We need a motorised turntable for 360-degree product photography. Studios put goods or a mannequin on it, or hang it upside down from a beam with the goods below. We're a small firm and build each one to order for a single studio, about 60 a year, so no money in tooling. It's a premium product: steadiness and reliability come before cost. The studio has to be able to service it with hand tools.

It must carry 130 kg, balanced, upright or hanging, and turn endlessly both ways at 15 rpm with 19.6 N m at the head. It should stop at any whole degree, within 1 degree, and find its own start position after power-up. Loads are rarely dead centre, so when it's bolted to a stand or beam allow a tilting moment of 200 N m. Anything up to 30 kg should also work with the machine standing loose on a table. With the load's centre up to 20 mm off the axis and 300 mm above the head, it mustn't tip on a 5-degree slope. The goods sit on our support bars: 30 x 30 x 3 mm square steel tube with an 8.5 mm slot in the end. Bars must fit at every 45 degrees, with their inner ends 40 mm from the axis.

One person carries it, so keep it under 18 kg and within 400 x 300 x 280 mm, with handle and sockets but without cables. It lives indoors. Mains, motor electronics and the stop button go in a separate control box that we'll build to suit you. That box can send 48 V for the drive and 12 V for the rest, and I want no mains in the turntable.

The designer's answer:

**1. What the loads come to**

130 kg is 1,275 N, pushing down or pulling away from the base. The 200 N m moment is that load 157 mm off the axis, or a lighter load further out, and one bar may carry all of it. These two size the structure. The torque sizes only the drive, because a balanced load on a vertical axis doesn't drive it. So there is no brake.

**2. Loose on a table, or bolted down**

The box is 300 x 250 mm, with four 50 x 20 mm rubber pads along its long edges. Measured along the box, the middle of the nearest pads is 78 mm from the axis. A load 20 mm off centre and 300 mm above the head then tips at atan(58/553) = 6.0 degrees, even with the machine's own weight ignored.

Feet wide enough for 130 kg at 157 mm, on the same slope and at the same height, would break the size limit. Heavy and tall loads therefore use four M8 nuts on a 206 x 172 mm pattern. The worst nut sees about 1.2 kN, with the load out towards a corner: 319 N of payload, 96 N because the axis is 26 mm off the pattern's middle, and 757 N from the 200 N m.

**3. Holding the spindle against tilt**

A slewing ring on the lid would be flat, but it would bend a thin lid with the full moment. I choose two 7206 angular-contact bearings, back to back and 82 mm apart. The moment puts 200/0.082 = 2.4 kN across each, against a static rating of about 14 kN.

- The C45 housing is a spool bolted to the deck below and the lid above, 118 mm apart. The moment reaches these sheets as 200/0.118 = 1.7 kN in their own planes, where sheet is stiff.
- The C45 spindle has 30 mm journals and a 16 mm bore. Bending at the upper journal is 200,000/2,436 mm³ = 82 MPa.
- A shoulder and a locked nut hold the spindle, so a hanging load never depends on a press fit.
- Two spacers ground to one length keep the bearings' preload.

**4. A frame inside, a skin outside**

A load-bearing shell would need thick walls and could not come off for service. Instead a 4 mm S235 top-hat frame carries housing, gearmotor and mounting nuts. Four posts support the 3 mm lid. The two 1.5 mm DC01 shells close the box and pass on part of the lid's side load.

**5. The head and the support bars**

Bars bolt under an eight-spoke flange, with a threaded key inside each tube. The flange's underside is 33 mm above the index disc, so a 30 mm bar clears it by 3 mm.

A spoke is 32 x 12 mm, with a section modulus of 768 mm³. All 200 N m on one spoke gives at most 260 MPa nominal at its root. For the same margin, mild steel would need about 22 mm and 1.8 times the flange's weight. I use 12 mm 42CrMo4 plate, quenched and tempered, with a yield of 750 MPa at that thickness.

A hanging load also bends the spoke at its clamp hole, where 449 mm³ is left. There, 80 kg at 255 mm on one bar gives 146,000/449 = 325 MPa, and a much lighter load further out comes near 200,000/449 = 445 MPa. An 8 mm flange would save about 0.7 kg and 4 mm of height, but leave only 189 mm³. The lighter load would then come near 200,000/189 = 1,058 MPa, which is over even the 900 MPa yield of plate that thin, so it would have to hang from two bars. Nobody's safety below may rest on that rule.

Three M8 screws hold the flange on a 43 mm face. At about 16 kN each, the joint starts to open near 48,000 x 0.043/8 = 258 N m.

**6. Getting 19.6 N m from a small motor**

- One belt stage from the chosen motor would need about 14.5 to 1. With a 24-tooth pulley, the large one would be about 550 mm across.
- A size 030 worm reducer straight on the spindle is rated at 18 N m, which is too little.
- A 15:1 worm followed by a 24/72-tooth belt stage gives 45:1 and fits.

The motor is a NEMA 23 stepper, 2.0 N m at 4.2 A, and turns at 675 rpm. The control box's driver is set to 3 A.

| Motor torque | Needed, with 0.5 N m of drag | Available |
|---|---|---|
| From rest, efficiency 0.53 | 20.1/45/0.53 = 0.84 N m | 2.0 x 3/4.2 = 1.43 N m |
| At 15 rpm, efficiency 0.73 | 20.1/45/0.73 = 0.61 N m | about 0.93 N m, estimated |

The reducer delivers 20.1/3/0.97 = 6.9 N m. A jam while running gives it 1.43 x 15 x 0.76 = 16.3 N m of its 18, before the rotor's inertia is added. That peak must be worked out before release, and the driver's current cut if it's too high. The belt pulls 20.1/0.0573 = 351 N. An idler sets 210 N in each span, which leaves 210 - 175 = 35 N on the slack side.

The reducer already reaches within 3.5 mm of the rear wall, so the spindle stands 26 mm forward of the box's middle. The motor lies behind the housing, in the air of an 80 mm fan.

**7. Knowing where the head is**

A 1,000-line encoder on the motor gives 4,000 x 45 = 180,000 counts a turn. An M4 inductive sensor looks up at eight slots in the index disc, and the longest of them marks the start. The slots are 7 mm wide, which leaves 1.5 mm of air beside the sensor's face. A sensor of long range would see their edges, so this one has a 1 mm range and a 0.5 mm gap.

**8. Wiring that never turns**

Nothing electric is on the head, so there is no slip ring. Two M16 sockets sit on an apron of the lid and stay wired when the shells come off. One takes the motor phases and earth, the other 12 V and the signals. A terminal board is to make 5 V for the encoder, but its regulator isn't in the model yet. Motor and signal leads run apart, and the motor, encoder and fan leads are clipped.

**9. How it is made at 60 a year**

- Frame, lid, base, flange, disc, keys and brackets: laser-cut. Bends have inside radii of at least the sheet's thickness, and holes near bends are drilled afterwards. So are the flange's, which are narrower than its plate is thick.
- Shells: laser-cut and bent, with bought ball corners welded in, so the rounded corners need no press tool.
- Housing, spindle, clamp ring, spacers, shaft, posts and idler roller: turned. The spindle's seats and the spacers' faces are ground.
- Bought: motor, encoder, reducer, belt, pulleys, bearings, seal, fan, sensor, connectors and handle.

**10. Order of assembly**

1. Build the spindle unit standing on its nose, with the housing warmed, and close it with the threaded clamp ring.
2. Bolt it to the frame, then the gearmotor.
3. Fit sleeve, pulleys and belt. Set the idler with its jack screw and clamp it.
4. Fit posts, board and fan, then the wired lid.
5. Set the home sensor with the disc clamped on for trial.
6. Fit shells, base plate, feet and handle, then disc, flange and bar keys.
7. Proof-load upright and hanging.

To set the belt's tension, the handle and rear shell come off, and a key reaches the idler's clamp screws through the base plate. A new belt also needs the base plate off.

**11. Check against the brief**

| Target | Verdict |
|---|---|
| 130 kg, upright or hanging | To be tested: every unit is proof-loaded both ways |
| 200 N m tilt | To be tested: with 80 kg at 255 mm on one bar, local peaks at a spoke root may reach about 740 MPa in an 8 mm flange, so about 740/1.5² = 330 MPa in this one. A light load far out on one hanging bar puts up to 200,000/449 = 445 MPa on its clamp hole, without the peak at the hole's edge, which has to be calculated. The yield is 750 |
| 19.6 N m at 15 rpm | To be tested: 0.61 N m needed against an estimated 0.93 |
| Endless, both ways | Met: no wires or stops on the head |
| Any whole degree, within 1 degree | Resolution met: 180,000/360 = 500 counts a degree; reducer backlash to be tested |
| Finds its start | To be tested: the disc may move 0.3 mm, which uses nearly all of the sensor's assured 0.81 mm, so the gap must be set over 0.3 mm and at most 0.5 |
| 30 kg loose, 5-degree slope | Met: 6.0 degrees |
| Bars every 45 degrees | Met for the eight places and the 40 mm: the ends clear the hub nut by 40 - 32.5 = 7.5 mm, and each other from 36.2 mm outwards. Please confirm that the slot takes a screw 28.5 mm from the bar's end |
| 400 x 300 x 280 mm | Met: 350 x 255 x 253 mm, with the head's sweep |
| Under 18 kg | Met: the pieces add up to about 16.9 kg, though my own budget was 14.74 kg |
| No mains inside | Met: 48 V at most |
| No tooling | Met: no piece needs a mould or press tool of its own |
| Hand-tool service | Met for belt, motor, fan and sensor; missed for the spindle bearings, whose housing must be warmed in a workshop. We therefore stock the spindle unit ready-built, at the price of a spare, for the studio to swap with hand tools. The swap remakes the joints that a hanging load relies on, so the turntable must be proof-loaded again before it carries anything. Whether that will do is a question to you |
| Cost | Not costed |

Weak spots that stay open:

- The slim head flexes, so tall, heavy loads need a pause before each shot. I must work out how long, and you have yet to say if it suits.
- Above about 24 N m the belt's slack side loses its tension, so tooth jump needs a test. The drive can give 1.43 x 45 x 0.53 = 34 N m from rest, so the belt must also be set tighter, once idler and shafts are checked for it.
- The frame has only 1.55 mm of metal between the reducer's bore and its screw holes; its stress needs a sum.
- The lid around the housing and the shells' corners are the places to watch under proof load, and to calculate before it.

design.py (build123d, millimetres) builds the pieces and their assembly, and ends with product, the parts list, where each made piece names the folder of its shop programs. Its other words: bodies: what moves as one, the first standing still; joins: how the copies of a body hold; joints: a tree, each at 0 in the pose drawn; flexible: thin and springy; couples: gears, screws, belts and cables; cables: drawn only; order: each copy with the way it comes from, and how far; show: about six seconds of the product at work; carries: the load of its use; yearly: how many are made in a year; spec: the ratings, loads, sizes and flows of such a product; turn: leaves its place by turning; drives: what moves each axis; tools: tool points with their payload; unit: two parts of one bought reducer or screw. Part 1 of 3:

FILE: design.py
from functools import cache
from math import acos, asin, atan2, cos, degrees, dist, pi, radians, sin

from build123d import *


UP = (Align.CENTER, Align.CENTER, Align.MIN)
DOWN = (Align.CENTER, Align.CENTER, Align.MAX)
CLEAR = {3: 3.4, 4: 4.5, 5: 5.5, 6: 6.6, 8: 9}
PITCH = {3: 0.5, 4: 0.7, 5: 0.8, 6: 1, 8: 1.25}
CLINCH = {4: (5.4, 0.9, 7.9, 2), 6: (8.7, 0.9, 11, 4)}  # shank, its length, body, its height
WELD_HOLE, WELD_PILOT, WELD_FLATS, WELD_H = 10.5, 0.9, 14, 5.6  # DIN 929 M8
LEAD = 0.5  # lead-in chamfer


def polar(r, angle, about=(0, 0)):
    return about[0] + r * cos(radians(angle)), about[1] + r * sin(radians(angle))


def ring(r, count, start=0, about=(0, 0)):
    return [polar(r, start + 360 * k / count, about) for k in range(count)]


def corners(x, y, about=(0, 0)):
    return [(about[0] + a * x, about[1] + b * y) for a in (-1, 1) for b in (-1, 1)]


# Shell and plates
BODY_L, BODY_W, SHELL_H, SHELL_T, EDGE_R = 300, 250, 186, 1.5, 7.5
PLATE_L, PLATE_W, PLATE_T, PLATE_R = BODY_L - 2 * EDGE_R, BODY_W - 2 * EDGE_R, 3, 1.5
SEAM_Y, SEAM_GAP = -21.5, 0.6
END_LIP, LONG_LIP, MITRE_GAP = 26, 20.5, 0.4  # lips turned in under the plates; they end 7.5 past an M4 clinch nut and 9 past an M6
COVER_EDGE, SINK_D = 5.5, 9
COVER_SCREWS = [*corners(118, PLATE_W / 2 - COVER_EDGE), *corners(48.5, PLATE_W / 2 - COVER_EDGE),
                *[(side * (PLATE_L / 2 - COVER_EDGE), y) for side in (-1, 1) for y in (-94, -30.5, -12.5, 41, 94)]]
TIE_SCREWS = [(-133, -1), (-133, 69)]  # two heavier cover screws over the handle
APRON_W, APRON_H, APRON_R = PLATE_W / 2 + SEAM_Y, 61, 8
FOOT_L, FOOT_W, FOOT_H = 50, 20, 1.5
FEET = corners(87, PLATE_W / 2 - 1.5 - FOOT_W / 2)  # under the ends of the frame's legs, and out to the base plate's edge
SHELL_Z = FOOT_H + PLATE_T
TOP_Z = SHELL_Z + SHELL_H
LID_Z = TOP_Z + PLATE_T

# Vents: slots at 45 degrees, as high as they are long
VENT_H, VENT_W = 11.5, 3.5
WALL_VENT_PITCH, WALL_VENT_FIRST, WALL_VENT_END, WALL_VENT_Z, SEAM_MARGIN = 12.8, 118, 112, 11.5, 5
FRONT_VENT_FIRST = -16.5
GRID_FIRST, GRID_Z, GRID_ROW, GRID_COLUMNS, GRID_ROWS = 67.5, 63.5, 16.5, 6, 4
TOP_VENT_PITCH, TOP_VENT_FIRST, TOP_VENT_END, TOP_VENT_Y, TOP_VENTS = 12.5, -131.5, 125.5, 86.5, 21

# Handle
HANDLE_L, HANDLE_W, HANDLE_OUT, HANDLE_CROWN, HANDLE_PITCH, HANDLE_Z = 143, 26, 35, 3, 120, TOP_Z - 37
GRIP_L, GRIP_T, HANDLE_GAP, HANDLE_FOOT, HANDLE_RIB = 103, 10, 99, 5, 3

# Head
AXIS = (9, -26)
HEAD_ANGLE, SPOKES = 25.5, 8
DISC_D, DISC_T, DISC_Z = 198, 2, LID_Z + 8
SLOT_R, SLOT_L, SLOT_W, NOTCH_W, NOTCH_DEEP = 66, 15, 7, 3, 2
HOME_SLOT_L = 24  # the longer slot marks home
KEY_HOLE_D, KEY_HOLE_R = 4, min(dist(AXIS, at) for at in COVER_SCREWS)  # a key, but no finger, reaches the cover screw under the disc
FLANGE_Z, FLANGE_T, FLANGE_R, LOBE_R = LID_Z + 43, 12, 99, 12.5
SPOKE_W, ROOT_R, HOOK_AT, HOOK_HALF, TOOTH_W, TOOTH_AT = 32, 5, 91, 31.5, 4.5, 85
CLAMP_R, LOCK_R, LOCK_D, BORE_D, BORE_DEEP = 68.5, 89.5, 8.5, 16.5, 2.5
HUB_SCREW_R, CENTRE_D = 15, 8
KEY_ANGLE, HUB_SCREW_ANGLE, DOWEL_ANGLE = 75, 60, 120  # keyways from a spoke; screws and dowel from the keyways
SPIGOT_D, SPIGOT_H, DOWEL_D, DOWEL_L, DOWEL_OUT = 16, 3, 5, 12, 3
BAR_KEY_W, BAR_KEY_T, BAR_KEY_FROM, BAR_KEY_TO = 12, 6, 55, 104
SOFT_D, SOFT_BORE, SOFT_T = 104, 52, 4
HUB_THREAD, NUT_PITCH, HUB_NUT_ANGLE = 45, 1.5, 37

# Sensor plate
SENSOR_PLATE_T, SENSOR_Y, TONGUE_X, TONGUE_W, SENSOR_HEAD_X, SENSOR_HEAD_W = 2, -43, -114, 42, -78, 70
SENSOR_PLATE_END, SENSOR_D, SENSOR_L, SENSOR_GAP = -36, 4, 22, 0.5  # a flush sensor of short range: the edges of the disc's slots lie outside its field
SENSOR_NUT_FLATS, SENSOR_NUT_H = 7, 2  # ISO 4035
WINDOW_X, WINDOW_L, WINDOW_W, WINDOW_WAIST = -95.5, 22, 8, 3
SENSOR_ANGLE = 180 + degrees(asin((AXIS[1] - SENSOR_Y) / SLOT_R))
SENSOR = polar(SLOT_R, SENSOR_ANGLE, AXIS)
SENSOR_SCREWS = [polar(SLOT_R, SENSOR_ANGLE + side * 180 / SPOKES, AXIS) for side in (-1, 1)]  # a key reaches them through the slots

# Frame
FRAME_T, FRAME_R, FRAME_H, FRAME_HALF, FRAME_FOOT, FRAME_END = 4, 4, 68, 85, 113, 121
LEG_FROM, LEG_TO, SKIRT_H = 60, 103, 22
DECK_Z = SHELL_Z + FRAME_H
UNDER_Z = DECK_Z - FRAME_T
MOUNTS = corners(103, 86, (AXIS[0], 0))
FRAME_SCREWS = corners(103, 68, (AXIS[0], 0))
POSTS = [(-39, -99), *corners(68, 38, AXIS)[1:]]  # round the lid's centre of mass; all four stand under the disc, outside its slots
POST_D, POST_L, POST_THREAD = 16, TOP_Z - DECK_Z, 18
EARTH = (AXIS[0] + FRAME_HALF, -80, DECK_Z - 27)  # on the outside of a leg, where a straight driver reaches it under the lid
CLIP_REACH, CLIP_BORE, CLIP_T, CLIP_W = 10, 7, 0.8, 10
CLIPS, LID_CLIP = [(-58, -58), (-58, -28)], (84, -8)

# Spindle unit: a matched pair of 7206 angular-contact bearings, back to back
JOURNAL_D, BEARING_D, BEARING_W, SPACER_L = 30, 62, 16, 66
PILOT_H, PILOT_THREAD, PILOT_THREAD_L, PILOT_GAP, PILOT_SLOT_W, PILOT_SLOT_DEEP = 12, 64, 8, 1, 6, 3
LOWER_Z = DECK_Z + PILOT_H
UPPER_Z = LOWER_Z + BEARING_W + SPACER_L
SHOULDER_Z = UPPER_Z + BEARING_W
SEAL_BORE, SEAL_D, SEAL_W, THROAT_D, DECK_HOLE = 40, 55, 7, 52, 58
HOUSING_D, HOUSING_L, HOUSING_FLANGE, HOUSING_FLANGE_T, HOUSING_SCREW_R = 68, LID_Z + 1 - DECK_Z, 94, 8, 41
HOUSING_ROOT_R, HOUSING_NECK_D, HOUSING_LAND = 3, 64, 20
HOUSING_DECK_SCREWS, HOUSING_LID_SCREWS = ring(HOUSING_SCREW_R, 6), ring(HOUSING_SCREW_R, 6, 30)
LID_HOLE, LID_SCREW_HOLE = HOUSING_NECK_D + 1, 7  # as much play as the post bolts have
COLLAR_D, COLLAR_H, HOLLOW_D, HOLLOW_L = 56, 4.5, 16, 170
PULLEY_Z, PULLEY_W, TAB_WASHER_T = DECK_Z - 36, 20.5, 1.25
SPINDLE_Z = PULLEY_Z - 10
SPINDLE_L = FLANGE_Z - SPINDLE_Z
TAB_W, TAB_DEEP, HUB_TAP = 6, 2.5, 18
SPINDLE_KEY, SPINDLE_KEY_AT = (8, 7, 22, 4), 27  # DIN 6885: width, height, length, depth in the shaft

# Belt stage: a 5MGT belt, 98 teeth, 15 wide, on two stock pulleys
BELT_PITCH, BELT_TEETH, BELT_W, BELT_LAND, BELT_BACK = 5, 98, 15, 0.57, 1.3
BELT_TOOTH_H, BELT_TIP_R, BELT_FLANK_R, BELT_FLANK_AT, BELT_ROOT_R, GROOVE_PLAY = 1.93, 1.44, 2.54, 1.03, 0.51, 0.03  # the 5MGT tooth
OUTPUT_TEETH, OUTPUT_HUB_D, OUTPUT_L, RIM_D, WEB_T, WEB_HOLE_D = 72, 60, 30, 102, 6, 18
DRIVE_TEETH, DRIVE_HUB_D, DRIVE_L, GUIDE_D, GUIDE_T, GUIDE_FLARE = 24, 27, 28, 43, 1.5, 0.5
END_WASHER_D, END_WASHER_T = 22, 2
IDLER, IDLER_D, IDLER_W, IDLER_SPACER_L = (8.2, 53.9), 32, 19, 7
SLIDE_ANGLE, SLIDE_W, SLIDE_T, SLIDE_SCREWS_AT, SLIDE_PLAY, SLIDE_TAIL, ACCESS_D = 135, 18, 8, (40, 54), 4, 67, 8
SLIDE_SCREWS = [polar(r, SLIDE_ANGLE, IDLER) for r in SLIDE_SCREWS_AT]
JACK_BAR, JACK_BLOCK_L, JACK_PITCH, JACK_SCREW_L = 10, 26, 17, 20
JACK_AT = SLIDE_TAIL + SLIDE_PLAY + JACK_BAR / 2
BLOCK_SCREWS = ring(JACK_PITCH / 2, 2, SLIDE_ANGLE + 90, polar(JACK_AT, SLIDE_ANGLE, IDLER))

# Size 030 worm reducer and NEMA 23 motor
PINION, WORM_OFFSET, WORM_RATIO = (48, 80), 30, 15
REDUCER_HALF, REDUCER_SPIGOT, REDUCER_SCREW_R, QUILL_L, REDUCER_NECK = 29, 55, 32.5, 63, 55
PACKING_D, PACKING_T = 80, 1
WORM_Y, WORM_Z, MOTOR_X = PINION[1] - WORM_OFFSET, DECK_Z + PACKING_T + REDUCER_HALF, PINION[0] - REDUCER_NECK
NEMA_SIDE, NEMA_HOLES, NEMA_PILOT, MOTOR_L, MOTOR_EAR, MOTOR_SHAFT = 56.4, 47.14, 38.1, 76, 5, 8
ENCODER_D, ENCODER_L, ENCODER_SCREW_R, MOTOR_PLUG_AT, MOTOR_PLUG_PITCH = 36, 16, 23, MOTOR_L - 12, 3.96
SHAFT_D, SHAFT_COLLAR = 14, 19
SHAFT_Z = PULLEY_Z + LEAD
SHAFT_L = WORM_Z + QUILL_L / 2 - LEAD - SHAFT_Z
PULLEY_KEY, PULLEY_KEY_AT = (5, 5, 20, 3), PULLEY_Z + DRIVE_L / 2 - SHAFT_Z
REDUCER_KEY, REDUCER_KEY_AT, SHAFT_TAP = (5, 5, 40, 3), WORM_Z - SHAFT_Z, 12

# Fan, board and receptacles
FAN_X, FAN_Y, FAN_SIDE, FAN_T, FAN_HOLES = -121, 35.5, 80, 25, 71.5
BRACKET_W, BRACKET_T, BRACKET_R, BRACKET_DROP, BRACKET_FOOT_W, BRACKET_FOOT_H, BRACKET_PITCH = 87, 2, 2, 58, 56, 20, 36
BRACKET_SCREWS = [(AXIS[0] - FRAME_HALF, FAN_Y + side * BRACKET_PITCH / 2, DECK_Z - 15) for side in (-1, 1)]
BRACKET_REACH = AXIS[0] - FRAME_HALF - FAN_X
BOARD, BOARD_L, BOARD_W, BOARD_T, BOARD_Z = (18, -96), 90, 34, 1.6, UNDER_Z + 10
BOARD_R, BOARD_HOLES, STANDOFF_D, SOCKET_Y, SOCKET_PITCH, PLUG_GRIP = 2, corners(40, 12), 4.2, -7, 2.5, 0.04
SOCKETS = {"Signal": (10, 20), "Encoder": (6, -5), "Sensor": (3, -20.5), "Fan": (2, -31)}  # JST XH: poles, place
RECEPTACLES_Y, RECEPTACLE_Z, RECEPTACLE_HOLES, RECEPTACLE_T, NOTCH_H, NOTCH_END = (-50, -84), TOP_Z - 34, 20, 2.5, 30, -100
APRON_X = PLATE_L / 2 + APRON_R + PLATE_T


def pitch_r(teeth):
    return teeth * BELT_PITCH / (2 * pi)


def tube(d, bore, length, lead=LEAD):
    """Outside and inside of a plain ring, as (diameter, z)."""
    return ([(d - 2 * lead, 0), (d, lead), (d, length - lead), (d - 2 * lead, length)],
            [(bore + 2 * lead, 0), (bore, lead), (bore, length - lead), (bore + 2 * lead, length)])


def half_section(outside, inside=None):
    """The sketch of a turned piece, from its outside and inside as (diameter, z) with z rising."""
    inside = inside or [(0, outside[0][1]), (0, outside[-1][1])]
    with BuildSketch(Plane.XZ) as section:
        Polygon(*[(d / 2, z) for d, z in outside + inside[::-1]], align=None)
    return section.sketch


def vent(first, low, way, lo, hi):
    """Corners of one slanted slot that starts at first and rises along way, trimmed to lie between lo and hi."""
    points = [(first, low), (first + VENT_W, low), (first + VENT_W + way * VENT_H, low + VENT_H), (first + way * VENT_H, low + VENT_H)]
    for limit, side in ((lo, 1), (hi, -1)):
        kept = []
        for a, b in zip(points, points[1:] + points[:1]):
            inside_a, inside_b = side * (a[0] - limit) >= 0, side * (b[0] - limit) >= 0
            kept += [a] * inside_a
            if inside_a != inside_b:
                kept.append((limit, a[1] + (b[1] - a[1]) * (limit - a[0]) / (b[0] - a[0])))
        points = kept
    return points


def vent_row(top, count, low, lo=-BODY_W, hi=BODY_W):
    return [vent(top - VENT_H - VENT_W - k * WALL_VENT_PITCH, low, 1, lo, hi) for k in range(count)]


# ---------------------------------------------------------------- housing

@cache
def make_skin():
    """The wall all round, with its lips, open corners and holes; the two shells are cut from it."""
    with BuildPart() as room:
        Box(BODY_L - 2 * SHELL_T, BODY_W - 2 * SHELL_T, SHELL_H - 2 * SHELL_T)
        fillet(room.edges(), EDGE_R - SHELL_T)
    with BuildPart() as skin:
        Box(BODY_L, BODY_W, SHELL_H, align=UP)
        fillet(skin.edges(), EDGE_R)
        add(Pos(0, 0, SHELL_H / 2) * room.part, mode=Mode.SUBTRACT)
        with Locations(*[(x, y, z) for x, y in corners(BODY_L / 2, BODY_W / 2) for z in (0, SHELL_H)]):
            Box(2 * EDGE_R, 2 * EDGE_R, 2 * EDGE_R, mode=Mode.SUBTRACT)
        with BuildSketch():
            Rectangle(BODY_L - 2 * END_LIP, BODY_W - 2 * LONG_LIP)
            x, y = PLATE_L / 2, PLATE_W / 2
            for a, b in corners(1, 1):
                mitre = [(x, y), (x - MITRE_GAP, y), (x - MITRE_GAP - END_LIP, y - END_LIP), (x - END_LIP, y - MITRE_GAP - END_LIP), (x, y - MITRE_GAP)]
                Polygon(*[(a * u, b * v) for u, v in mitre][::a * b], align=None)
            with Locations(*COVER_SCREWS):
                Circle(CLINCH[4][0] / 2)
        extrude(amount=SHELL_H, mode=Mode.SUBTRACT)
        with BuildSketch(Plane.YZ):  # the bottom row runs through both end walls
            for slot in (vent_row(WALL_VENT_FIRST, 11, WALL_VENT_Z, SEAM_Y + SEAM_MARGIN, WALL_VENT_END)
                         + vent_row(FRONT_VENT_FIRST, 8, WALL_VENT_Z, -WALL_VENT_END, SEAM_Y - SEAM_MARGIN)):
                Polygon(*slot, align=None)
        extrude(amount=BODY_L / 2, both=True, mode=Mode.SUBTRACT)
        with BuildSketch(Plane.YZ):
            for row in range(GRID_ROWS):
                for slot in vent_row(GRID_FIRST, GRID_COLUMNS, GRID_Z + row * GRID_ROW):
                    Polygon(*slot, align=None)
            with Locations((0, HANDLE_Z - SHELL_Z)), GridLocations(HANDLE_PITCH, 0, 2, 1):
                Circle(WELD_HOLE / 2)
        extrude(amount=-BODY_L / 2, mode=Mode.SUBTRACT)
    return skin.part


def make_front_shell():
    with BuildPart() as shell:
        with Locations((0, SEAM_Y - SEAM_GAP / 2, 0)):
            Box(2 * BODY_L, BODY_W, 4 * SHELL_H, align=(Align.CENTER, Align.MAX, Align.CENTER))
        add(make_skin(), mode=Mode.INTERSECT)
        with BuildSketch(Plane.YZ):  # notch that slides over the receptacles behind the apron
            with Locations((0, RECEPTACLE_Z - SHELL_Z)):
                RectangleRounded(-2 * NOTCH_END, NOTCH_H, 3)
        extrude(amount=BODY_L / 2, mode=Mode.SUBTRACT)
        with Locations((*POSTS[0], SHELL_H)):  # the upper lip clears the front post
            Hole(POST_D / 2 + 1, 2 * SHELL_T)
    return shell.part


def make_rear_shell():
    with BuildPart() as shell:
        with Locations((0, SEAM_Y + SEAM_GAP / 2, 0)):
            Box(2 * BODY_L, BODY_W, 4 * SHELL_H, align=(Align.CENTER, Align.MIN, Align.CENTER))
        add(make_skin(), mode=Mode.INTERSECT)
        with Locations(*[(x, y, SHELL_H) for x, y in TIE_SCREWS]):
            Hole(CLINCH[6][0] / 2, 2 * SHELL_T)
    return shell.part


def make_top_plate():
    with BuildPart() as plate:
        with BuildSketch() as outline:
            Rectangle(PLATE_L, PLATE_W)
            fillet(outline.vertices().filter_by(lambda v: v.X < 0 or v.Y > 0), PLATE_R)
            for k in range(TOP_VENTS):
                Polygon(*vent(TOP_VENT_FIRST + k * TOP_VENT_PITCH, TOP_VENT_Y, 1, -TOP_VENT_END, TOP_VENT_END), align=None, mode=Mode.SUBTRACT)
            with Locations(AXIS):  # the bearing housing's neck and its six screws, which clamp on lands kept free of powder
                Circle(LID_HOLE / 2, mode=Mode.SUBTRACT)
                with Locations(*HOUSING_LID_SCREWS):
                    Circle(LID_SCREW_HOLE / 2, mode=Mode.SUBTRACT)
            with Locations(SENSOR):  # room for the sensor's lower nut
                SlotOverall(16, 12, mode=Mode.SUBTRACT)
            for places, d in ((POSTS, CLEAR[8]), (TIE_SCREWS, CLEAR[6]), (SENSOR_SCREWS, 3), ([LID_CLIP], 4)):
                with Locations(*places):
                    Circle(d / 2, mode=Mode.SUBTRACT)
        extrude(amount=PLATE_T)
        with BuildSketch(Plane.XZ.offset(PLATE_W / 2)):
            with Locations((PLATE_L / 2, -APRON_R)):
                Circle(APRON_R + PLATE_T)
                Circle(APRON_R, mode=Mode.SUBTRACT)
                Rectangle(BODY_L, BODY_L, align=(Align.MIN, Align.MIN), mode=Mode.INTERSECT)
            with Locations((APRON_X, -APRON_R)):
                Rectangle(PLATE_T, APRON_H - APRON_R - PLATE_T, align=(Align.MAX, Align.MAX))
        extrude(amount=-APRON_W)
        fillet(plate.edges().filter_by(Axis.X).group_by(Axis.Z)[0], PLATE_R)
        with BuildSketch(Plane.YZ.offset(APRON_X)):  # M16 receptacles
            with Locations(*[(y, RECEPTACLE_Z - TOP_Z) for y in RECEPTACLES_Y]):
                Circle(8.25)
                with GridLocations(RECEPTACLE_HOLES, RECEPTACLE_HOLES, 2, 2):
                    Circle(3 / 2)
        extrude(amount=-PLATE_T, mode=Mode.SUBTRACT)
        with Locations(*[(x, y, PLATE_T) for x, y in COVER_SCREWS]):
            CounterSinkHole(CLEAR[4] / 2, SINK_D / 2, PLATE_T, 90)
    return plate.part


def make_base_plate():
    with BuildPart() as plate:
        with BuildSketch():
            RectangleRounded(PLATE_L, PLATE_W, PLATE_R)
            with Locations(*MOUNTS):  # for the bolts of a stand or beam bracket, which lies between the feet
                Circle(CLEAR[8] / 2, mode=Mode.SUBTRACT)
            with Locations(*SLIDE_SCREWS):  # a key reaches the idler's clamp screws
                Circle(ACCESS_D / 2, mode=Mode.SUBTRACT)
        extrude(amount=PLATE_T)
        with Locations(*[Location((x, y, 0), (180, 0, 0)) for x, y in COVER_SCREWS + FRAME_SCREWS]):
            CounterSinkHole(CLEAR[4] / 2, SINK_D / 2, PLATE_T, 90)
    return plate.part


DECK_CUT_HOLES = [([AXIS], DECK_HOLE), ([PINION], REDUCER_SPIGOT + 0.3), ([(AXIS[0] + x, AXIS[1] + y) for x, y in HOUSING_DECK_SCREWS], CLEAR[6])]
DECK_DRILLED = [(POSTS, CLEAR[8]), (ring(REDUCER_SCREW_R, 4, 0, PINION), CLEAR[6]), (SLIDE_SCREWS, CLINCH[6][0]),
                (corners(*BOARD_HOLES[-1], BOARD), STANDOFF_D)]
DECK_TAPPED = CLIPS + BLOCK_SCREWS


def make_frame():
    """A top hat on four legs: takes the payload from the bearing housing straight to the feet and the mounting nuts."""
    with BuildPart() as frame:
        with BuildSketch(Plane.XZ) as hat:
            inner, under = FRAME_HALF - FRAME_T, FRAME_H - FRAME_T
            half = [(FRAME_HALF, FRAME_H), (FRAME_HALF, FRAME_T), (FRAME_FOOT, FRAME_T), (FRAME_FOOT, 0), (inner, 0), (inner, under)]
            Polygon(*[(AXIS[0] + x, z) for x, z in half + [(-x, z) for x, z in half[::-1]]][::-1], align=None)
            for bends, r in (((half[0], half[4]), FRAME_R + FRAME_T), ((half[1], half[5]), FRAME_R)):
                fillet(hat.vertices().filter_by(lambda v: (round(abs(v.X - AXIS[0])), round(v.Y)) in bends), r)
        extrude(amount=FRAME_END, both=True)
        with BuildSketch(Plane.YZ):
            RectangleRounded(2 * LEG_FROM, 2 * (FRAME_H - SKIRT_H), 10)
            for side in (-1, 1):
                end = [(LEG_TO, 0), (FRAME_END, 0), (FRAME_END, FRAME_H - SKIRT_H), (LEG_TO, SKIRT_H)]
                Polygon(*[(side * y, z) for y, z in end][::side], align=None)
        extrude(amount=BODY_L / 2, both=True, mode=Mode.SUBTRACT)
        with BuildSketch():
            for places, d in DECK_CUT_HOLES + DECK_DRILLED + [(MOUNTS, WELD_HOLE), (DECK_TAPPED + FRAME_SCREWS, 4)]:
                with Locations(*places):
                    Circle(d / 2)
            with Locations(IDLER):  # room for the tip of the idler's axle
                SlotCenterToCenter(2 * SLIDE_PLAY, CLEAR[8], rotation=SLIDE_ANGLE)
        extrude(amount=FRAME_H, mode=Mode.SUBTRACT)
        with Locations(*[Location((x, y, z - SHELL_Z), (0, 90, 0)) for x, y, z in (EARTH, *BRACKET_SCREWS)]):
            Cylinder(4 / 2, 2 * FRAME_T, mode=Mode.SUBTRACT)
    return frame.part


POST_OUTSIDE = tube(POST_D, 0, POST_L)[0]


def make_post():
    with BuildPart() as post:
        revolve(half_section(POST_OUTSIDE), Axis.Z)
        with Locations(Location((0, 0, POST_L)), Location((0, 0, 0), (180, 0, 0))):
            Hole(8 / 2, POST_THREAD)
            Hole(6.8 / 2, POST_THREAD + 4)
    return post.part


def make_fan_bracket():
    """Stands on the frame's side, free of both shells; the origin is the middle of the fan's outlet."""
    t, low, top = BRACKET_T, -BRACKET_DROP, BRACKET_FOOT_H - BRACKET_DROP
    with BuildPart() as bracket:
        with BuildSketch(Plane.XZ) as channel:
            Polygon((0, BRACKET_W / 2), (0, low), (BRACKET_REACH, low), (BRACKET_REACH, top), (BRACKET_REACH - t, top),
                    (BRACKET_REACH - t, low + t), (t, low + t), (t, BRACKET_W / 2), align=None)
            fillet(channel.vertices().group_by(Axis.Y)[1], BRACKET_R)
            fillet(channel.vertices().group_by(Axis.Y)[0], BRACKET_R + t)
        extrude(amount=BRACKET_FOOT_W / 2, both=True)
        fillet(bracket.edges().filter_by(Axis.X).filter_by_position(Axis.Z, top - t, top + t), 3)
        with BuildSketch(Plane.YZ):
            RectangleRounded(BRACKET_W, BRACKET_W, 3)
        extrude(amount=t)
        screws = [(y - FAN_Y, z - WORM_Z) for _, y, z in BRACKET_SCREWS]
        with BuildSketch(Plane.YZ):
            Circle(FAN_SIDE / 2 - 2)
            with GridLocations(FAN_HOLES, FAN_HOLES, 2, 2):
                Circle(3)
            with Locations(*screws):  # the foot's screws and their driver pass through
                Circle(ACCESS_D / 2)
        extrude(amount=t, mode=Mode.SUBTRACT)
        with BuildSketch(Plane.YZ.offset(BRACKET_REACH)):
            with Locations(*screws):
                Circle(CLEAR[4] / 2)
        extrude(amount=-t, mode=Mode.SUBTRACT)
    return bracket.part


def make_sensor_plate():
    with BuildSketch() as window:  # a waisted opening in the tongue
        side = [(WINDOW_L / 2, WINDOW_W / 2), (0, WINDOW_WAIST / 2), (-WINDOW_L / 2, WINDOW_W / 2)]
        Polygon(*side, *[(-x, -y) for x, y in side], align=None)
        fillet(window.vertices(), 1)
    with BuildPart() as plate:
        with BuildSketch() as outline:
            tongue, head = TONGUE_W / 2, SENSOR_HEAD_W / 2
            with BuildLine():
                edge = [(TONGUE_X + 2, tongue), (SENSOR_HEAD_X - 3, tongue), (SENSOR_HEAD_X + 3, head), (SENSOR_PLATE_END, head)]
                Polyline(*edge, *[(x, -y) for x, y in edge[::-1]])
                ThreePointArc((TONGUE_X + 2, -tongue), (TONGUE_X, 0), edge[0])
            make_face()
            fillet(outline.vertices().filter_by(lambda v: v.X > TONGUE_X + 5), 6)
            fillet(outline.vertices().group_by(Axis.X)[0], 2)
            with Locations((WINDOW_X, 0)):
                add(window.sketch, mode=Mode.SUBTRACT)
            with Locations(*[(x, y - SENSOR_Y) for x, y in SENSOR_SCREWS]):
                SlotCenterToCenter(3, CLEAR[3], mode=Mode.SUBTRACT)
            with Locations((SENSOR[0], 0)):
                Circle(CLEAR[SENSOR_D] / 2, mode=Mode.SUBTRACT)
        extrude(amount=SENSOR_PLATE_T)
    return plate.part


# ---------------------------------------------------------------- spindle unit

SEAT_L = SHOULDER_Z - DECK_Z
HOUSING_FOOT = tube(HOUSING_FLANGE, 0, HOUSING_FLANGE_T)[0]
HOUSING_WAIST = [(HOUSING_D, HOUSING_FLANGE_T), (HOUSING_D, POST_L - HOUSING_FLANGE_T)]
HOUSING_HEAD = [(d, POST_L - z) for d, z in HOUSING_FOOT[::-1]]  # level with the tops of the posts
HOUSING_NECK = [(HOUSING_NECK_D, POST_L), (HOUSING_NECK_D, HOUSING_L - 1), (HOUSING_NECK_D - 2, HOUSING_L)]
HOUSING_MOUTH = [(PILOT_THREAD + 2 * LEAD, 0), (PILOT_THREAD, LEAD), (PILOT_THREAD, PILOT_THREAD_L)]  # M64 x 1.5
HOUSING_RELIEF = [(PILOT_THREAD + 0.3, PILOT_THREAD_L), (PILOT_THREAD + 0.3, PILOT_H - 1)]
OUTER_SEAT_D, EASED_D = BEARING_D - 0.01, BEARING_D + 0.3  # 62 M7: tight, because an off-centre load travels round the outer rings
HOUSING_LEAD_IN = [(BEARING_D + 0.4, PILOT_H - 1), (OUTER_SEAT_D, PILOT_H)]
HOUSING_EASED = [(OUTER_SEAT_D, PILOT_H + HOUSING_LAND), (EASED_D, PILOT_H + HOUSING_LAND + 1), (EASED_D, SEAT_L - HOUSING_LAND - 1), (OUTER_SEAT_D, SEAT_L - HOUSING_LAND)]
HOUSING_SHOULDER = [(OUTER_SEAT_D, SEAT_L), (THROAT_D, SEAT_L)]
HOUSING_SEAL_SEAT = [(THROAT_D, HOUSING_L - SEAL_W), (SEAL_D, HOUSING_L - SEAL_W), (SEAL_D, HOUSING_L - 1), (SEAL_D + 1, HOUSING_L)]


def make_bearing_housing():
    """A spool bolted to both deck and lid, which take a tilting moment as two forces in their own planes.
    It is steel like the stack that it clamps, so fit and clamp stay as they are when it warms"""
    with BuildPart() as housing:
        revolve(half_section(HOUSING_FOOT + HOUSING_WAIST + HOUSING_HEAD + HOUSING_NECK,
                             HOUSING_MOUTH + HOUSING_RELIEF + HOUSING_LEAD_IN + HOUSING_EASED + HOUSING_SHOULDER + HOUSING_SEAL_SEAT), Axis.Z)
        fillet(housing.edges().filter_by(GeomType.CIRCLE).filter_by(lambda e: abs(2 * e.radius - HOUSING_D) < 0.1), HOUSING_ROOT_R)
        with Locations(*[(x, y, HOUSING_FLANGE_T) for x, y in HOUSING_DECK_SCREWS], *[(x, y, POST_L) for x, y in HOUSING_LID_SCREWS]):
            Hole(6 / 2, HOUSING_FLANGE_T)
    return housing.part


PILOT_SPIGOT = FRAME_T - LEAD
PILOT_L, PILOT_STEP = PILOT_SPIGOT + PILOT_H, PILOT_SPIGOT + PILOT_GAP
PILOT_TAIL = [(DECK_HOLE - 0.3 - 2 * LEAD, 0), (DECK_HOLE - 0.3, LEAD), (DECK_HOLE - 0.3, PILOT_STEP), (PILOT_THREAD - 2, PILOT_STEP), (PILOT_THREAD, PILOT_STEP + 1)]
PILOT_NOSE = [(PILOT_THREAD, PILOT_STEP + PILOT_THREAD_L), (BEARING_D - 0.5, PILOT_STEP + PILOT_THREAD_L + 1.25), (BEARING_D - 0.5, PILOT_L - LEAD), (BEARING_D - 0.5 - 2 * LEAD, PILOT_L)]
PILOT_INSIDE = tube(0, THROAT_D, PILOT_L, 0.3)[1]
OUTER_SPACER = tube(BEARING_D - 0.15, 56, SPACER_L, 0.3)
INNER_SPACER = tube(36, JOURNAL_D + 0.15, SPACER_L, 0.3)
SLEEVE_L = LOWER_Z - PULLEY_Z - OUTPUT_L
SLEEVE = tube(37, JOURNAL_D + 0.15, SLEEVE_L, 0.3)


def make_pilot_ring():
    """Screws into the housing with a castellated socket and clamps the outer rings; its spigot centres the housing on the frame"""
    with BuildPart() as pilot:
        revolve(half_section(PILOT_TAIL + PILOT_NOSE, PILOT_INSIDE), Axis.Z)
        with PolarLocations(0, 2, angular_range=180):
            Box(PILOT_THREAD, PILOT_SLOT_W, PILOT_SLOT_DEEP, align=UP, mode=Mode.SUBTRACT)
    return pilot.part


# The two steel spacers are ground side by side, to one length within 0.002. The pilot ring (90 N m, 8 kN) shortens the outer one by 0.005,
# and the spindle nut (30 N m, 5 kN) the inner one by as much, so the bearings keep their ground-in preload.
def make_outer_spacer():
    with BuildPart() as spacer:
        revolve(half_section(*OUTER_SPACER), Axis.Z)
    return spacer.part


def make_inner_spacer():
    with BuildPart() as spacer:
        revolve(half_section(*INNER_SPACER), Axis.Z)
    return spacer.part


def make_pulley_sleeve():
    with BuildPart() as sleeve:  # between the output pulley's hub and the lower inner ring
        revolve(half_section(*SLEEVE), Axis.Z)
    return sleeve.part


# Heights along the spindle
TAIL_THREAD_L, RELIEF_W = PULLEY_Z - SPINDLE_Z, 3
LOWER_SEAT = (LOWER_Z - 1 - SPINDLE_Z, LOWER_Z + BEARING_W + 1 - SPINDLE_Z)
UPPER_SEAT = (UPPER_Z - 1 - SPINDLE_Z, SHOULDER_Z - SPINDLE_Z)
COLLAR = (DISC_Z - COLLAR_H - SPINDLE_Z, DISC_Z - SPINDLE_Z)
SEAT_D, PULLEY_SEAT_D, WAIST_D = JOURNAL_D + 0.01, JOURNAL_D - 0.02, JOURNAL_D - 0.4  # 30 k5, 30 g6
SPINDLE_TAIL = [(JOURNAL_D - 2.4, 0), (JOURNAL_D, 1.2), (JOURNAL_D, TAIL_THREAD_L + RELIEF_W), (PULLEY_SEAT_D, TAIL_THREAD_L + RELIEF_W + 1),
                (PULLEY_SEAT_D, LOWER_SEAT[0] - 1), (SEAT_D, LOWER_SEAT[0]), (SEAT_D, LOWER_SEAT[1]), (WAIST_D, LOWER_SEAT[1] + 1),
                (WAIST_D, UPPER_SEAT[0] - 1), (SEAT_D, UPPER_SEAT[0]), (SEAT_D, UPPER_SEAT[1]), (SEAL_BORE - 2, UPPER_SEAT[1]),
                (SEAL_BORE, UPPER_SEAT[1] + 2), (SEAL_BORE, COLLAR[0]), (COLLAR_D - 2 * LEAD, COLLAR[0]), (COLLAR_D, COLLAR[0] + LEAD)]
SPINDLE_NOSE = [(COLLAR_D, COLLAR[1] - LEAD), (COLLAR_D - 2 * LEAD, COLLAR[1]), (HUB_THREAD, COLLAR[1]), (HUB_THREAD, SPINDLE_L - 1),
                (HUB_THREAD - 2, SPINDLE_L), (SPIGOT_D - 0.03, SPINDLE_L), (SPIGOT_D - 0.03, SPINDLE_L + SPIGOT_H - LEAD), (SPIGOT_D - 0.03 - 2 * LEAD, SPINDLE_L + SPIGOT_H)]
SPINDLE_INSIDE = [(HOLLOW_D + 2, 0), (HOLLOW_D, 1.7), (HOLLOW_D, HOLLOW_L), (CENTRE_D, HOLLOW_L + 1.5), (CENTRE_D, SPINDLE_L + SPIGOT_H)]
TAIL_TAB_END, NOSE_TAB_END = TAIL_THREAD_L + TAB_W / 2, COLLAR[1]


def make_spindle():
    """M30 x 1.5 at the tail, M45 x 1.5 at the nose."""
    with BuildPart() as spindle:
        revolve(half_section(SPINDLE_TAIL + SPINDLE_NOSE, SPINDLE_INSIDE), Axis.Z)
        w, _, length, deep = SPINDLE_KEY
        with BuildSketch(Plane.YZ.offset(JOURNAL_D / 2 - deep)):
            with Locations((0, SPINDLE_KEY_AT)):
                SlotOverall(length, w, rotation=90)
        extrude(amount=2 * deep, mode=Mode.SUBTRACT)
        with BuildSketch(Plane.YZ.offset(JOURNAL_D / 2 - TAB_DEEP)):  # for the tab washer
            SlotOverall(2 * TAIL_TAB_END, TAB_W, rotation=90)
        extrude(amount=2 * TAB_DEEP, mode=Mode.SUBTRACT)
        with BuildSketch(Plane.YZ.offset(HUB_THREAD / 2 - TAB_DEEP)):  # for the disc's tab; it runs out into the collar
            with Locations((0, SPINDLE_L)):
                SlotOverall(2 * (SPINDLE_L - NOSE_TAB_END) + TAB_W, TAB_W, rotation=90)
        extrude(amount=COLLAR_D / 2, mode=Mode.SUBTRACT)
        with BuildSketch(Plane.XY.offset(SPINDLE_L)):
            with Locations(*ring(HUB_SCREW_R, 3, HUB_SCREW_ANGLE)):
                Circle(8 / 2)
        extrude(amount=-HUB_TAP, mode=Mode.SUBTRACT)
        with Locations(*[(x, y, SPINDLE_L) for x, y in ring(HUB_SCREW_R, 3, HUB_SCREW_ANGLE)]):
            Hole(6.8 / 2, HUB_TAP + 4)
        with Locations((*polar(HUB_SCREW_R, DOWEL_ANGLE), SPINDLE_L)):
            Hole(DOWEL_D / 2, DOWEL_L - DOWEL_OUT + 1)
    return spindle.part


# ---------------------------------------------------------------- head

def make_index_disc():
    with BuildPart() as disc:
        with BuildSketch():
            Circle(DISC_D / 2)
            Circle(HUB_THREAD / 2 + 0.15, mode=Mode.SUBTRACT)
            with PolarLocations(HUB_THREAD / 2 - TAB_DEEP + 0.3, 1, KEY_ANGLE):  # tab
                Rectangle(2 * TAB_DEEP, TAB_W - 0.3, align=(Align.MIN, Align.CENTER))
            with PolarLocations(DISC_D / 2, SPOKES, 180 / SPOKES):
                Rectangle(2 * NOTCH_DEEP, NOTCH_W, mode=Mode.SUBTRACT)
            with PolarLocations(SLOT_R, SPOKES, 180 / SPOKES):
                SlotOverall(SLOT_L, SLOT_W, rotation=90, mode=Mode.SUBTRACT)
            with PolarLocations(SLOT_R, 1, 180 / SPOKES):
                SlotOverall(HOME_SLOT_L, SLOT_W, rotation=90, mode=Mode.SUBTRACT)
            with PolarLocations(KEY_HOLE_R, 1, 360 / SPOKES):
                Circle(KEY_HOLE_D / 2, mode=Mode.SUBTRACT)
        extrude(amount=DISC_T)
    return disc.part


HUB_SCREWS = ring(HUB_SCREW_R, 3, KEY_ANGLE + HUB_SCREW_ANGLE)
FLANGE_DOWEL = polar(HUB_SCREW_R, KEY_ANGLE + DOWEL_ANGLE)
RECESS_DEEP = SPIGOT_H + LEAD


def make_flange():
    """Cut from plate that is sold quenched and tempered (30 HRC, yield 750 at this thickness).
    Eight spokes for the support bars, each with two hooks."""
    with BuildSketch() as spoke:
        Circle(FLANGE_R)
        with Locations((TOOTH_AT, 0)):
            Rectangle(FLANGE_R, 2 * HOOK_HALF, align=(Align.MIN, Align.CENTER), mode=Mode.INTERSECT)
        Rectangle(HOOK_AT, 2 * (HOOK_HALF - TOOTH_W), align=(Align.MIN, Align.CENTER), mode=Mode.SUBTRACT)
        Rectangle(HOOK_AT, SPOKE_W, align=(Align.MIN, Align.CENTER))
        with Locations((LOCK_R, 0)):
            Circle(LOBE_R)
        fillet(spoke.vertices().filter_by(lambda v: v.X > HOOK_AT + 1 and 1 < abs(v.Y) < LOBE_R), 6)
        fillet(spoke.vertices().filter_by(lambda v: v.X > TOOTH_AT - 1 and abs(v.Y) > SPOKE_W / 2 - 1), 1)
    with BuildPart() as flange:
        with BuildSketch() as star:
            with PolarLocations(0, SPOKES):
                add(spoke.sketch)
            fillet(star.vertices().filter_by(lambda v: dist((v.X, v.Y), (0, 0)) < CLAMP_R), ROOT_R)
            Circle(CENTRE_D / 2, mode=Mode.SUBTRACT)
            with PolarLocations(LOCK_R, SPOKES):
                Circle(LOCK_D / 2, mode=Mode.SUBTRACT)
        extrude(amount=FLANGE_T)
        with Locations(*[(x, y, FLANGE_T) for x, y in ring(CLAMP_R, SPOKES) + HUB_SCREWS]):
            CounterBoreHole(CLEAR[8] / 2, BORE_D / 2, BORE_DEEP, FLANGE_T)
        with BuildSketch():  # seats for the spindle's spigot and dowel
            Circle(SPIGOT_D / 2)
            with Locations(FLANGE_DOWEL):
                Circle(DOWEL_D / 2 + 0.05)
        extrude(amount=RECESS_DEEP, mode=Mode.SUBTRACT)
        mouth = flange.edges().filter_by(GeomType.CIRCLE).group_by(Axis.Z)[0].filter_by(lambda e: abs(2 * e.radius - SPIGOT_D) < 0.1)
        chamfer(mouth, LEAD)  # clears the radius at the spigot's root
    return flange.part


def make_bar_key():
    """The origin is at its clamp screw, which stands 10.5 below the flange and so fills the key's 6 of thread under a wall of up to 3.5.
    The key lies inside the support bar, an accessory: a 30 x 30 x 3 steel tube with an 8.5 slot in its end"""
    with BuildPart() as key:
        with BuildSketch():
            with Locations((BAR_KEY_FROM - CLAMP_R, 0)):
                RectangleRounded(BAR_KEY_TO - BAR_KEY_FROM, BAR_KEY_W, 3, align=(Align.MIN, Align.CENTER))
            with Locations((0, 0), (LOCK_R - CLAMP_R, 0)):
                Circle(8 / 2, mode=Mode.SUBTRACT)
        extrude(amount=BAR_KEY_T)
    return key.part


def flat_ring(d, bore):
    with BuildSketch() as washer:
        Circle(d / 2)
        Circle(bore / 2, mode=Mode.SUBTRACT)
    return washer.sketch


def make_soft_ring():
    with BuildPart() as pad:
        extrude(flat_ring(SOFT_D, SOFT_BORE), SOFT_T)
    return pad.part


# ---------------------------------------------------------------- belt stage

def tip_d(teeth):
    return 2 * (pitch_r(teeth) - BELT_LAND)


def tooth_form(play):
    """One pitch of the 5MGT form as (along, deep below the land): the start and middle of fillet, flank, tip, flank, fillet and land."""
    tip, upper = (0, BELT_TOOTH_H - BELT_TIP_R), degrees(acos(BELT_FLANK_AT / (BELT_FLANK_R - BELT_TIP_R)))
    flank, r = polar(BELT_TIP_R - BELT_FLANK_R, upper, tip), BELT_FLANK_R + play
    lower = degrees(asin((BELT_ROOT_R - flank[1]) / (r + BELT_ROOT_R)))
    root = polar(r + BELT_ROOT_R, lower, flank)
    half = [*[polar(r, angle, flank) for angle in (upper, (upper + lower) / 2, lower)], polar(BELT_ROOT_R, 225 + lower / 2, root), (root[0], 0)]
    return [*[(-along, deep) for along, deep in half[::-1]], (0, BELT_TOOTH_H + play), *half, (BELT_PITCH / 2, 0)]


def toothed(place, teeth, play=0):
    """A closed row of teeth; place(along, inward) gives a point from the pitch line."""
    points = [place(k * BELT_PITCH + along, BELT_LAND + deep) for k in range(teeth) for along, deep in tooth_form(play)]
    return Wire([Edge.make_three_point_arc(a, b, c) if (b - a).cross(c - b).length > 1e-4 else Edge.make_line(a, c)
                 for a, b, c in zip(points[::2], points[1::2], points[2::2] + points[:1])])


def pulley_face(teeth):
    r = pitch_r(teeth)
    return Face(toothed(lambda along, inward: Vector(polar(r - inward, degrees(along / r))), teeth, GROOVE_PLAY))


def keyway_top(bore, key):
    return bore / 2 + key[1] - key[3] + 0.3


def keyed_bore(d, bore, key, length):
    """What is cut from a pulley's hub: an H7 bore with its lead-ins, and a DIN 6885 keyway."""
    with BuildPart() as cut:
        revolve(half_section(tube(0, d, length)[1]), Axis.Z)
        Box(keyway_top(bore, key), key[0], length, align=(Align.MIN, Align.CENTER, Align.MIN))
    return cut.part


def make_output_pulley():
    """Stock, with a web and no flanges; the supplier bores it 30 H7."""
    with BuildPart() as pulley:
        extrude(pulley_face(OUTPUT_TEETH), PULLEY_W, dir=(0, 0, 1))
        Cylinder(RIM_D / 2, PULLEY_W, align=UP, mode=Mode.SUBTRACT)
        with Locations((0, 0, PULLEY_W / 2)):
            Cylinder(RIM_D / 2, WEB_T)
        revolve(half_section(tube(OUTPUT_HUB_D, 0, OUTPUT_L)[0]), Axis.Z)
        with PolarLocations(HOUSING_SCREW_R, 6, 30):
            Hole(WEB_HOLE_D / 2, OUTPUT_L)
        add(keyed_bore(JOURNAL_D + 0.02, JOURNAL_D, SPINDLE_KEY, OUTPUT_L), mode=Mode.SUBTRACT)
    return pulley.part


def make_drive_pulley():
    """Stock, with two flared flanges; the supplier bores it 14 H7."""
    with BuildPart() as pulley:
        extrude(pulley_face(DRIVE_TEETH), PULLEY_W, dir=(0, 0, 1))
        guide = [(GUIDE_D, 0), (GUIDE_D, GUIDE_T - GUIDE_FLARE), (tip_d(DRIVE_TEETH) + 1, GUIDE_T)]
        revolve(half_section(guide), Axis.Z)
        revolve(half_section([(d, PULLEY_W - z) for d, z in guide[::-1]]), Axis.Z)
        revolve(half_section(tube(DRIVE_HUB_D, 0, DRIVE_L)[0]), Axis.Z)
        add(keyed_bore(SHAFT_D + 0.01, SHAFT_D, PULLEY_KEY, DRIVE_L), mode=Mode.SUBTRACT)
    return pulley.part


def make_shaft_washer():
    with BuildPart() as washer:
        extrude(flat_ring(END_WASHER_D, CLEAR[5]), END_WASHER_T)
    return washer.part


def make_reducer_packing():
    """Keeps the motor clear of the deck when the payload bends it; the reducer's spigot passes through."""
    with BuildPart() as packing:
        with BuildSketch():
            add(flat_ring(PACKING_D, REDUCER_SPIGOT + 0.5))
            with PolarLocations(REDUCER_SCREW_R - CLEAR[6], 4):
                SlotCenterToCenter(2 * CLEAR[6], CLEAR[6], mode=Mode.SUBTRACT)
        extrude(amount=PACKING_T)
    return packing.part

SHAFT_STEP = (PULLEY_Z + DRIVE_L - SHAFT_Z, WORM_Z - QUILL_L / 2 - SHAFT_Z)
SHAFT_FIT = SHAFT_D - 0.02  # 14 f7
SHAFT_TAIL = [(SHAFT_FIT - 2 * LEAD, 0), (SHAFT_FIT, LEAD), (SHAFT_FIT, SHAFT_STEP[0]), (SHAFT_COLLAR - 2 * LEAD, SHAFT_STEP[0]), (SHAFT_COLLAR, SHAFT_STEP[0] + LEAD)]
SHAFT_NOSE = [(SHAFT_COLLAR, SHAFT_STEP[1] - LEAD), (SHAFT_COLLAR - 2 * LEAD, SHAFT_STEP[1]), (SHAFT_FIT, SHAFT_STEP[1]), (SHAFT_FIT, SHAFT_L - LEAD), (SHAFT_FIT - 2 * LEAD, SHAFT_L)]


def make_drive_shaft():
    with BuildPart() as shaft:
        revolve(half_section(SHAFT_TAIL + SHAFT_NOSE), Axis.Z)
        for (w, _, length, deep), at in ((PULLEY_KEY, PULLEY_KEY_AT), (REDUCER_KEY, REDUCER_KEY_AT)):
            with BuildSketch(Plane.YZ.offset(SHAFT_D / 2 - deep)):
                with Locations((0, at)):
                    SlotOverall(length, w, rotation=90)
            extrude(amount=deep, mode=Mode.SUBTRACT)
        with Locations(Location((0, 0, SHAFT_L)), Location((0, 0, 0), (180, 0, 0))):
            Hole(5 / 2, SHAFT_TAP)
            Hole(4.2 / 2, SHAFT_TAP + 3)
    return shaft.part


def make_idler_slide():
    """The jack screw pushes on its square tail."""
    with BuildPart() as slide:
        with BuildSketch() as outline:
            first, last = SLIDE_SCREWS_AT
            Circle(SLIDE_W / 2)
            Rectangle(SLIDE_TAIL, SLIDE_W, align=(Align.MIN, Align.CENTER))
            fillet(outline.vertices().group_by(Axis.X)[-1], 3)
            with Locations(((first + last) / 2, 0)):
                SlotCenterToCenter(last - first + 2 * SLIDE_PLAY, CLEAR[6], mode=Mode.SUBTRACT)
            Circle(8 / 2, mode=Mode.SUBTRACT)
        extrude(amount=SLIDE_T)
    return slide.part


def make_jack_block():
    """Its M5 screw pushes the slide until the belt has 210 N a span (275 Hz on the long one); then the slide's two screws clamp it."""
    with BuildPart() as block:
        Box(JACK_BAR, JACK_BLOCK_L, JACK_BAR)
        with GridLocations(0, JACK_PITCH, 1, 2):
            Hole(CLEAR[4] / 2)
        with Locations(Location((0, 0, 0), (0, 90, 0))):
            Hole(5 / 2)
    return block.part


IDLER_LIP, IDLER_BEARING_D, IDLER_BEARING_W = 2, 22, 7  # two 608 bearings
ROLLER_OUTSIDE = tube(IDLER_D, 0, IDLER_W)[0]
ROLLER_SEAT_D = IDLER_BEARING_D - 0.01  # 22 M7
ROLLER_INSIDE = [(IDLER_BEARING_D + 1, 0), (ROLLER_SEAT_D, LEAD), (ROLLER_SEAT_D, IDLER_W - IDLER_LIP), (19, IDLER_W - IDLER_LIP), (19, IDLER_W)]
GROOVE_D, GROOVE_W, CIRCLIP_T, ROLLER_FLOAT = 23, 1.1, 1, 0.2  # DIN 472, 22 x 1
GROOVE_END = IDLER_W - IDLER_LIP - 2 * IDLER_BEARING_W - ROLLER_FLOAT
ROLLER_GROOVE = [(GROOVE_D, GROOVE_END - GROOVE_W), (GROOVE_D, GROOVE_END)]
IDLER_SPACER = tube(12, 8.2, IDLER_SPACER_L, 0.3)


def make_idler_roller():
    """Its bearings lie between the lip and a circlip, so it stays in the belt's track either way up."""
    with BuildPart() as roller:
        revolve(half_section(ROLLER_OUTSIDE, ROLLER_INSIDE), Axis.Z)
        revolve(half_section(ROLLER_GROOVE), Axis.Z, mode=Mode.SUBTRACT)
    return roller.part


def make_idler_spacer():
    with BuildPart() as spacer:
        revolve(half_section(*IDLER_SPACER), Axis.Z)
    return spacer.part


def belt_edges(out):
    """The belt's line, so far outside its pitch line: an arc on each wheel and the span that leaves it."""
    wheels = [(AXIS, pitch_r(OUTPUT_TEETH) + out), (PINION, pitch_r(DRIVE_TEETH) + out), (IDLER, out - IDLER_D / 2 - BELT_BACK)]
    following = wheels[1:] + wheels[:1]
    leave = [degrees(atan2(b[1] - a[1], b[0] - a[0]) + asin((ra - rb) / dist(a, b))) - 90 for (a, ra), (b, rb) in zip(wheels, following)]
    edges = []
    for k, ((centre, r), (onward, next_r)) in enumerate(zip(wheels, following)):
        wrap = (leave[k] - leave[k - 1]) % 360 - 360 * (r < 0)
        edges.append(Edge.make_three_point_arc(*[polar(r, leave[k - 1] + wrap * part, centre) for part in (0, 0.5, 1)]))
        edges.append(Edge.make_line(polar(r, leave[k], centre), polar(next_r, leave[k], onward)))
    return edges


PITCH_LINE = belt_edges(0)
BELT_L, BELT_START = sum(edge.length for edge in PITCH_LINE), PITCH_LINE[0] @ 0 - Vector(AXIS)
FIRST_TOOTH = radians((HEAD_ANGLE + KEY_ANGLE - degrees(atan2(BELT_START.Y, BELT_START.X))) % (360 / OUTPUT_TEETH)) * pitch_r(OUTPUT_TEETH)


def belt_point(along, inward):
    """From a tooth that lies in a groove of the output pulley."""
    along = (FIRST_TOOTH + along * BELT_L / (BELT_TEETH * BELT_PITCH)) % BELT_L
    for edge in PITCH_LINE:
        if along <= edge.length:
            way = edge % (along / edge.length)
            return edge @ (along / edge.length) + Vector(-way.Y, way.X) * inward
        along -= edge.length


FAR_TOOTH = max((belt_point(k * BELT_PITCH, 0) for k in range(BELT_TEETH)), key=lambda p: p.Y)
DRIVE_ANGLE = degrees(atan2(FAR_TOOTH.Y - PINION[1], FAR_TOOTH.X - PINION[0]))


def make_belt():
    with BuildPart() as belt:
        extrude(Face(Wire(belt_edges(BELT_BACK)), [toothed(belt_point, BELT_TEETH)]), BELT_W, dir=(0, 0, 1))
    return belt.part


def make_terminal_board():
    with BuildPart() as board:
        with BuildSketch():
            RectangleRounded(BOARD_L, BOARD_W, BOARD_R)
            with Locations(*BOARD_HOLES):
                Circle(3.2 / 2, mode=Mode.SUBTRACT)
        extrude(amount=BOARD_T)
    return board.part


# ---------------------------------------------------------------- bought units

def make_handle():
    """A bridge handle with M8 holes 120 apart; z points away from the wall."""
    with BuildPart() as handle:
        with BuildSketch(Plane.XZ) as side:
            half = [(HANDLE_GAP / 2, 0), (HANDLE_L / 2, 0), (HANDLE_L / 2, HANDLE_FOOT), (GRIP_L / 2 - 1.5, HANDLE_OUT)]
            arch = [(HANDLE_GAP / 2 - 1.5, HANDLE_OUT - GRIP_T)]
            Polygon(*half, *[(-x, z) for x, z in half[::-1] + arch], *arch, align=None)
            fillet(side.vertices().group_by(Axis.Y)[-2], 3)
        extrude(amount=HANDLE_W / 2, both=True)
        with BuildSketch(Plane.YZ):
            with BuildLine():
                w, edge = HANDLE_W / 2, HANDLE_OUT - HANDLE_CROWN
                Polyline((-w, edge), (-w, 0), (w, 0), (w, edge))
                ThreePointArc((w, edge), (0, HANDLE_OUT - 0.5), (-w, edge))
            make_face()
        extrude(amount=HANDLE_L / 2, both=True, mode=Mode.INTERSECT)
        fillet(handle.edges().filter_by(lambda e: e.center().Z > HANDLE_FOOT + 1 and abs(e.center().Y) > w - 0.1
                                        or e.center().Z > edge), 1.2)
        with BuildSketch(Plane.XY.offset(HANDLE_FOOT)):
            with GridLocations(GRIP_L + 30, 0, 2, 1):
                RectangleRounded(30, HANDLE_W - 2 * HANDLE_RIB, 2)
        extrude(amount=HANDLE_OUT, mode=Mode.SUBTRACT)
        with GridLocations(HANDLE_PITCH, 0, 2, 1):
            Hole(8.5 / 2, HANDLE_FOOT)
    return handle.part


def make_ball_corner():
    with BuildPart() as corner:
        Sphere(EDGE_R)
        Sphere(EDGE_R - SHELL_T, mode=Mode.SUBTRACT)
        Box(BODY_L, BODY_L, BODY_L, align=Align.MIN, mode=Mode.INTERSECT)
    return corner.part


def make_foot():
    with BuildPart() as foot:
        with BuildSketch():
            RectangleRounded(FOOT_L, FOOT_W, 2)
        extrude(amount=FOOT_H)
    return foot.part


def make_ring(d, bore, width):
    with BuildPart() as part:
        extrude(flat_ring(d, bore), width)
    return part.part


def make_bearing_outer(d, shoulder, inner, width):
    """An outer ring with its seals, which stand back from the faces."""
    with BuildPart() as outer:
        revolve(half_section(tube(d, 0, width, LEAD)[0], [(shoulder, 0), (shoulder, 0.3), (inner, 0.3), (inner, width - 0.3), (shoulder, width - 0.3), (shoulder, width)]), Axis.Z)
    return outer.part


def make_bearing_inner(d, bore, width):
    with BuildPart() as inner:
        revolve(half_section([(d, 0), (d, width)], tube(0, bore, width, LEAD)[1]), Axis.Z)
    return inner.part


def make_seal():
    """DIN 3760, unfitted: its case is over the bore's size and its lip under the shaft's."""
    with BuildPart() as seal:
        revolve(half_section([(SEAL_D - 4, 0), (SEAL_D - 0.5, 0), (SEAL_D + 0.25, 1), (SEAL_D + 0.25, SEAL_W)],
                             [(SEAL_D - 4, 0.5), (SEAL_D - 4, SEAL_W - 1.5), (SEAL_BORE + 4, SEAL_W - 1.5), (SEAL_BORE + 4, 1), (SEAL_BORE + 1.5, 1), (SEAL_BORE - 0.8, 2), (SEAL_BORE + 2, SEAL_W)]), Axis.Z)
    return seal.part


def make_slotted_nut(thread, d, face, height, slot_w, slot_deep):
    """DIN 981."""
    with BuildPart() as nut:
        revolve(half_section([(d - 1, 0), (d, LEAD), (d, height - (d - face) * 0.3), (face, height)], tube(0, thread, height, 1)[1]), Axis.Z)
        with PolarLocations(d / 2, 4):
            Box(2 * slot_deep, slot_w, height, align=UP, mode=Mode.SUBTRACT)
    return nut.part


def make_tab_washer():
    """DIN 5406 MB6, with one tab turned down into the nut."""
    with BuildPart() as washer:
        with BuildSketch():
            Circle(19)
            with PolarLocations(18, 13):
                Rectangle(6.5, 4.5, align=(Align.MIN, Align.CENTER))
            with Locations((22, 0)):
                Rectangle(5, 5, align=(Align.MIN, Align.CENTER), mode=Mode.SUBTRACT)
            Circle(JOURNAL_D / 2 + 0.1, mode=Mode.SUBTRACT)
            with Locations((JOURNAL_D / 2 - TAB_DEEP + 0.2, 0)):
                Rectangle(TAB_DEEP, 5, align=(Align.MIN, Align.CENTER))
        extrude(amount=TAB_WASHER_T)
        with Locations((22, 0, 0)):
            Box(TAB_WASHER_T, 4.5, 3, align=(Align.MAX, Align.CENTER, Align.MAX))
    return washer.part


def make_circlip():
    """DIN 472, as it sits in its groove."""
    with BuildPart() as circlip:
        with BuildSketch():
            Circle(GROOVE_D / 2)
            with Locations((0.5, 0)):
                Circle(GROOVE_D / 2 - 2, mode=Mode.SUBTRACT)
            with Locations(*[polar(GROOVE_D / 2 - 2.2, side * 26) for side in (-1, 1)]):
                Circle(2)
                Circle(1, mode=Mode.SUBTRACT)
            Polygon((0, 0), polar(GROOVE_D, -16), polar(GROOVE_D, 16), align=None, mode=Mode.SUBTRACT)
        extrude(amount=CIRCLIP_T)
    return circlip.part


def make_key(w, h, length, _):
    """DIN 6885 A; it lies along z and stands along +x."""
    with BuildPart() as key:
        with BuildSketch(Plane.YZ):
            SlotOverall(length, w, rotation=90)
        extrude(amount=h)
    return key.part


def d_shaft():
    with BuildSketch() as section:
        Circle(MOTOR_SHAFT / 2)
        with Locations((MOTOR_SHAFT / 2 - 0.5, 0)):
            Rectangle(2, MOTOR_SHAFT, align=(Align.MIN, Align.CENTER), mode=Mode.SUBTRACT)
    return section.sketch
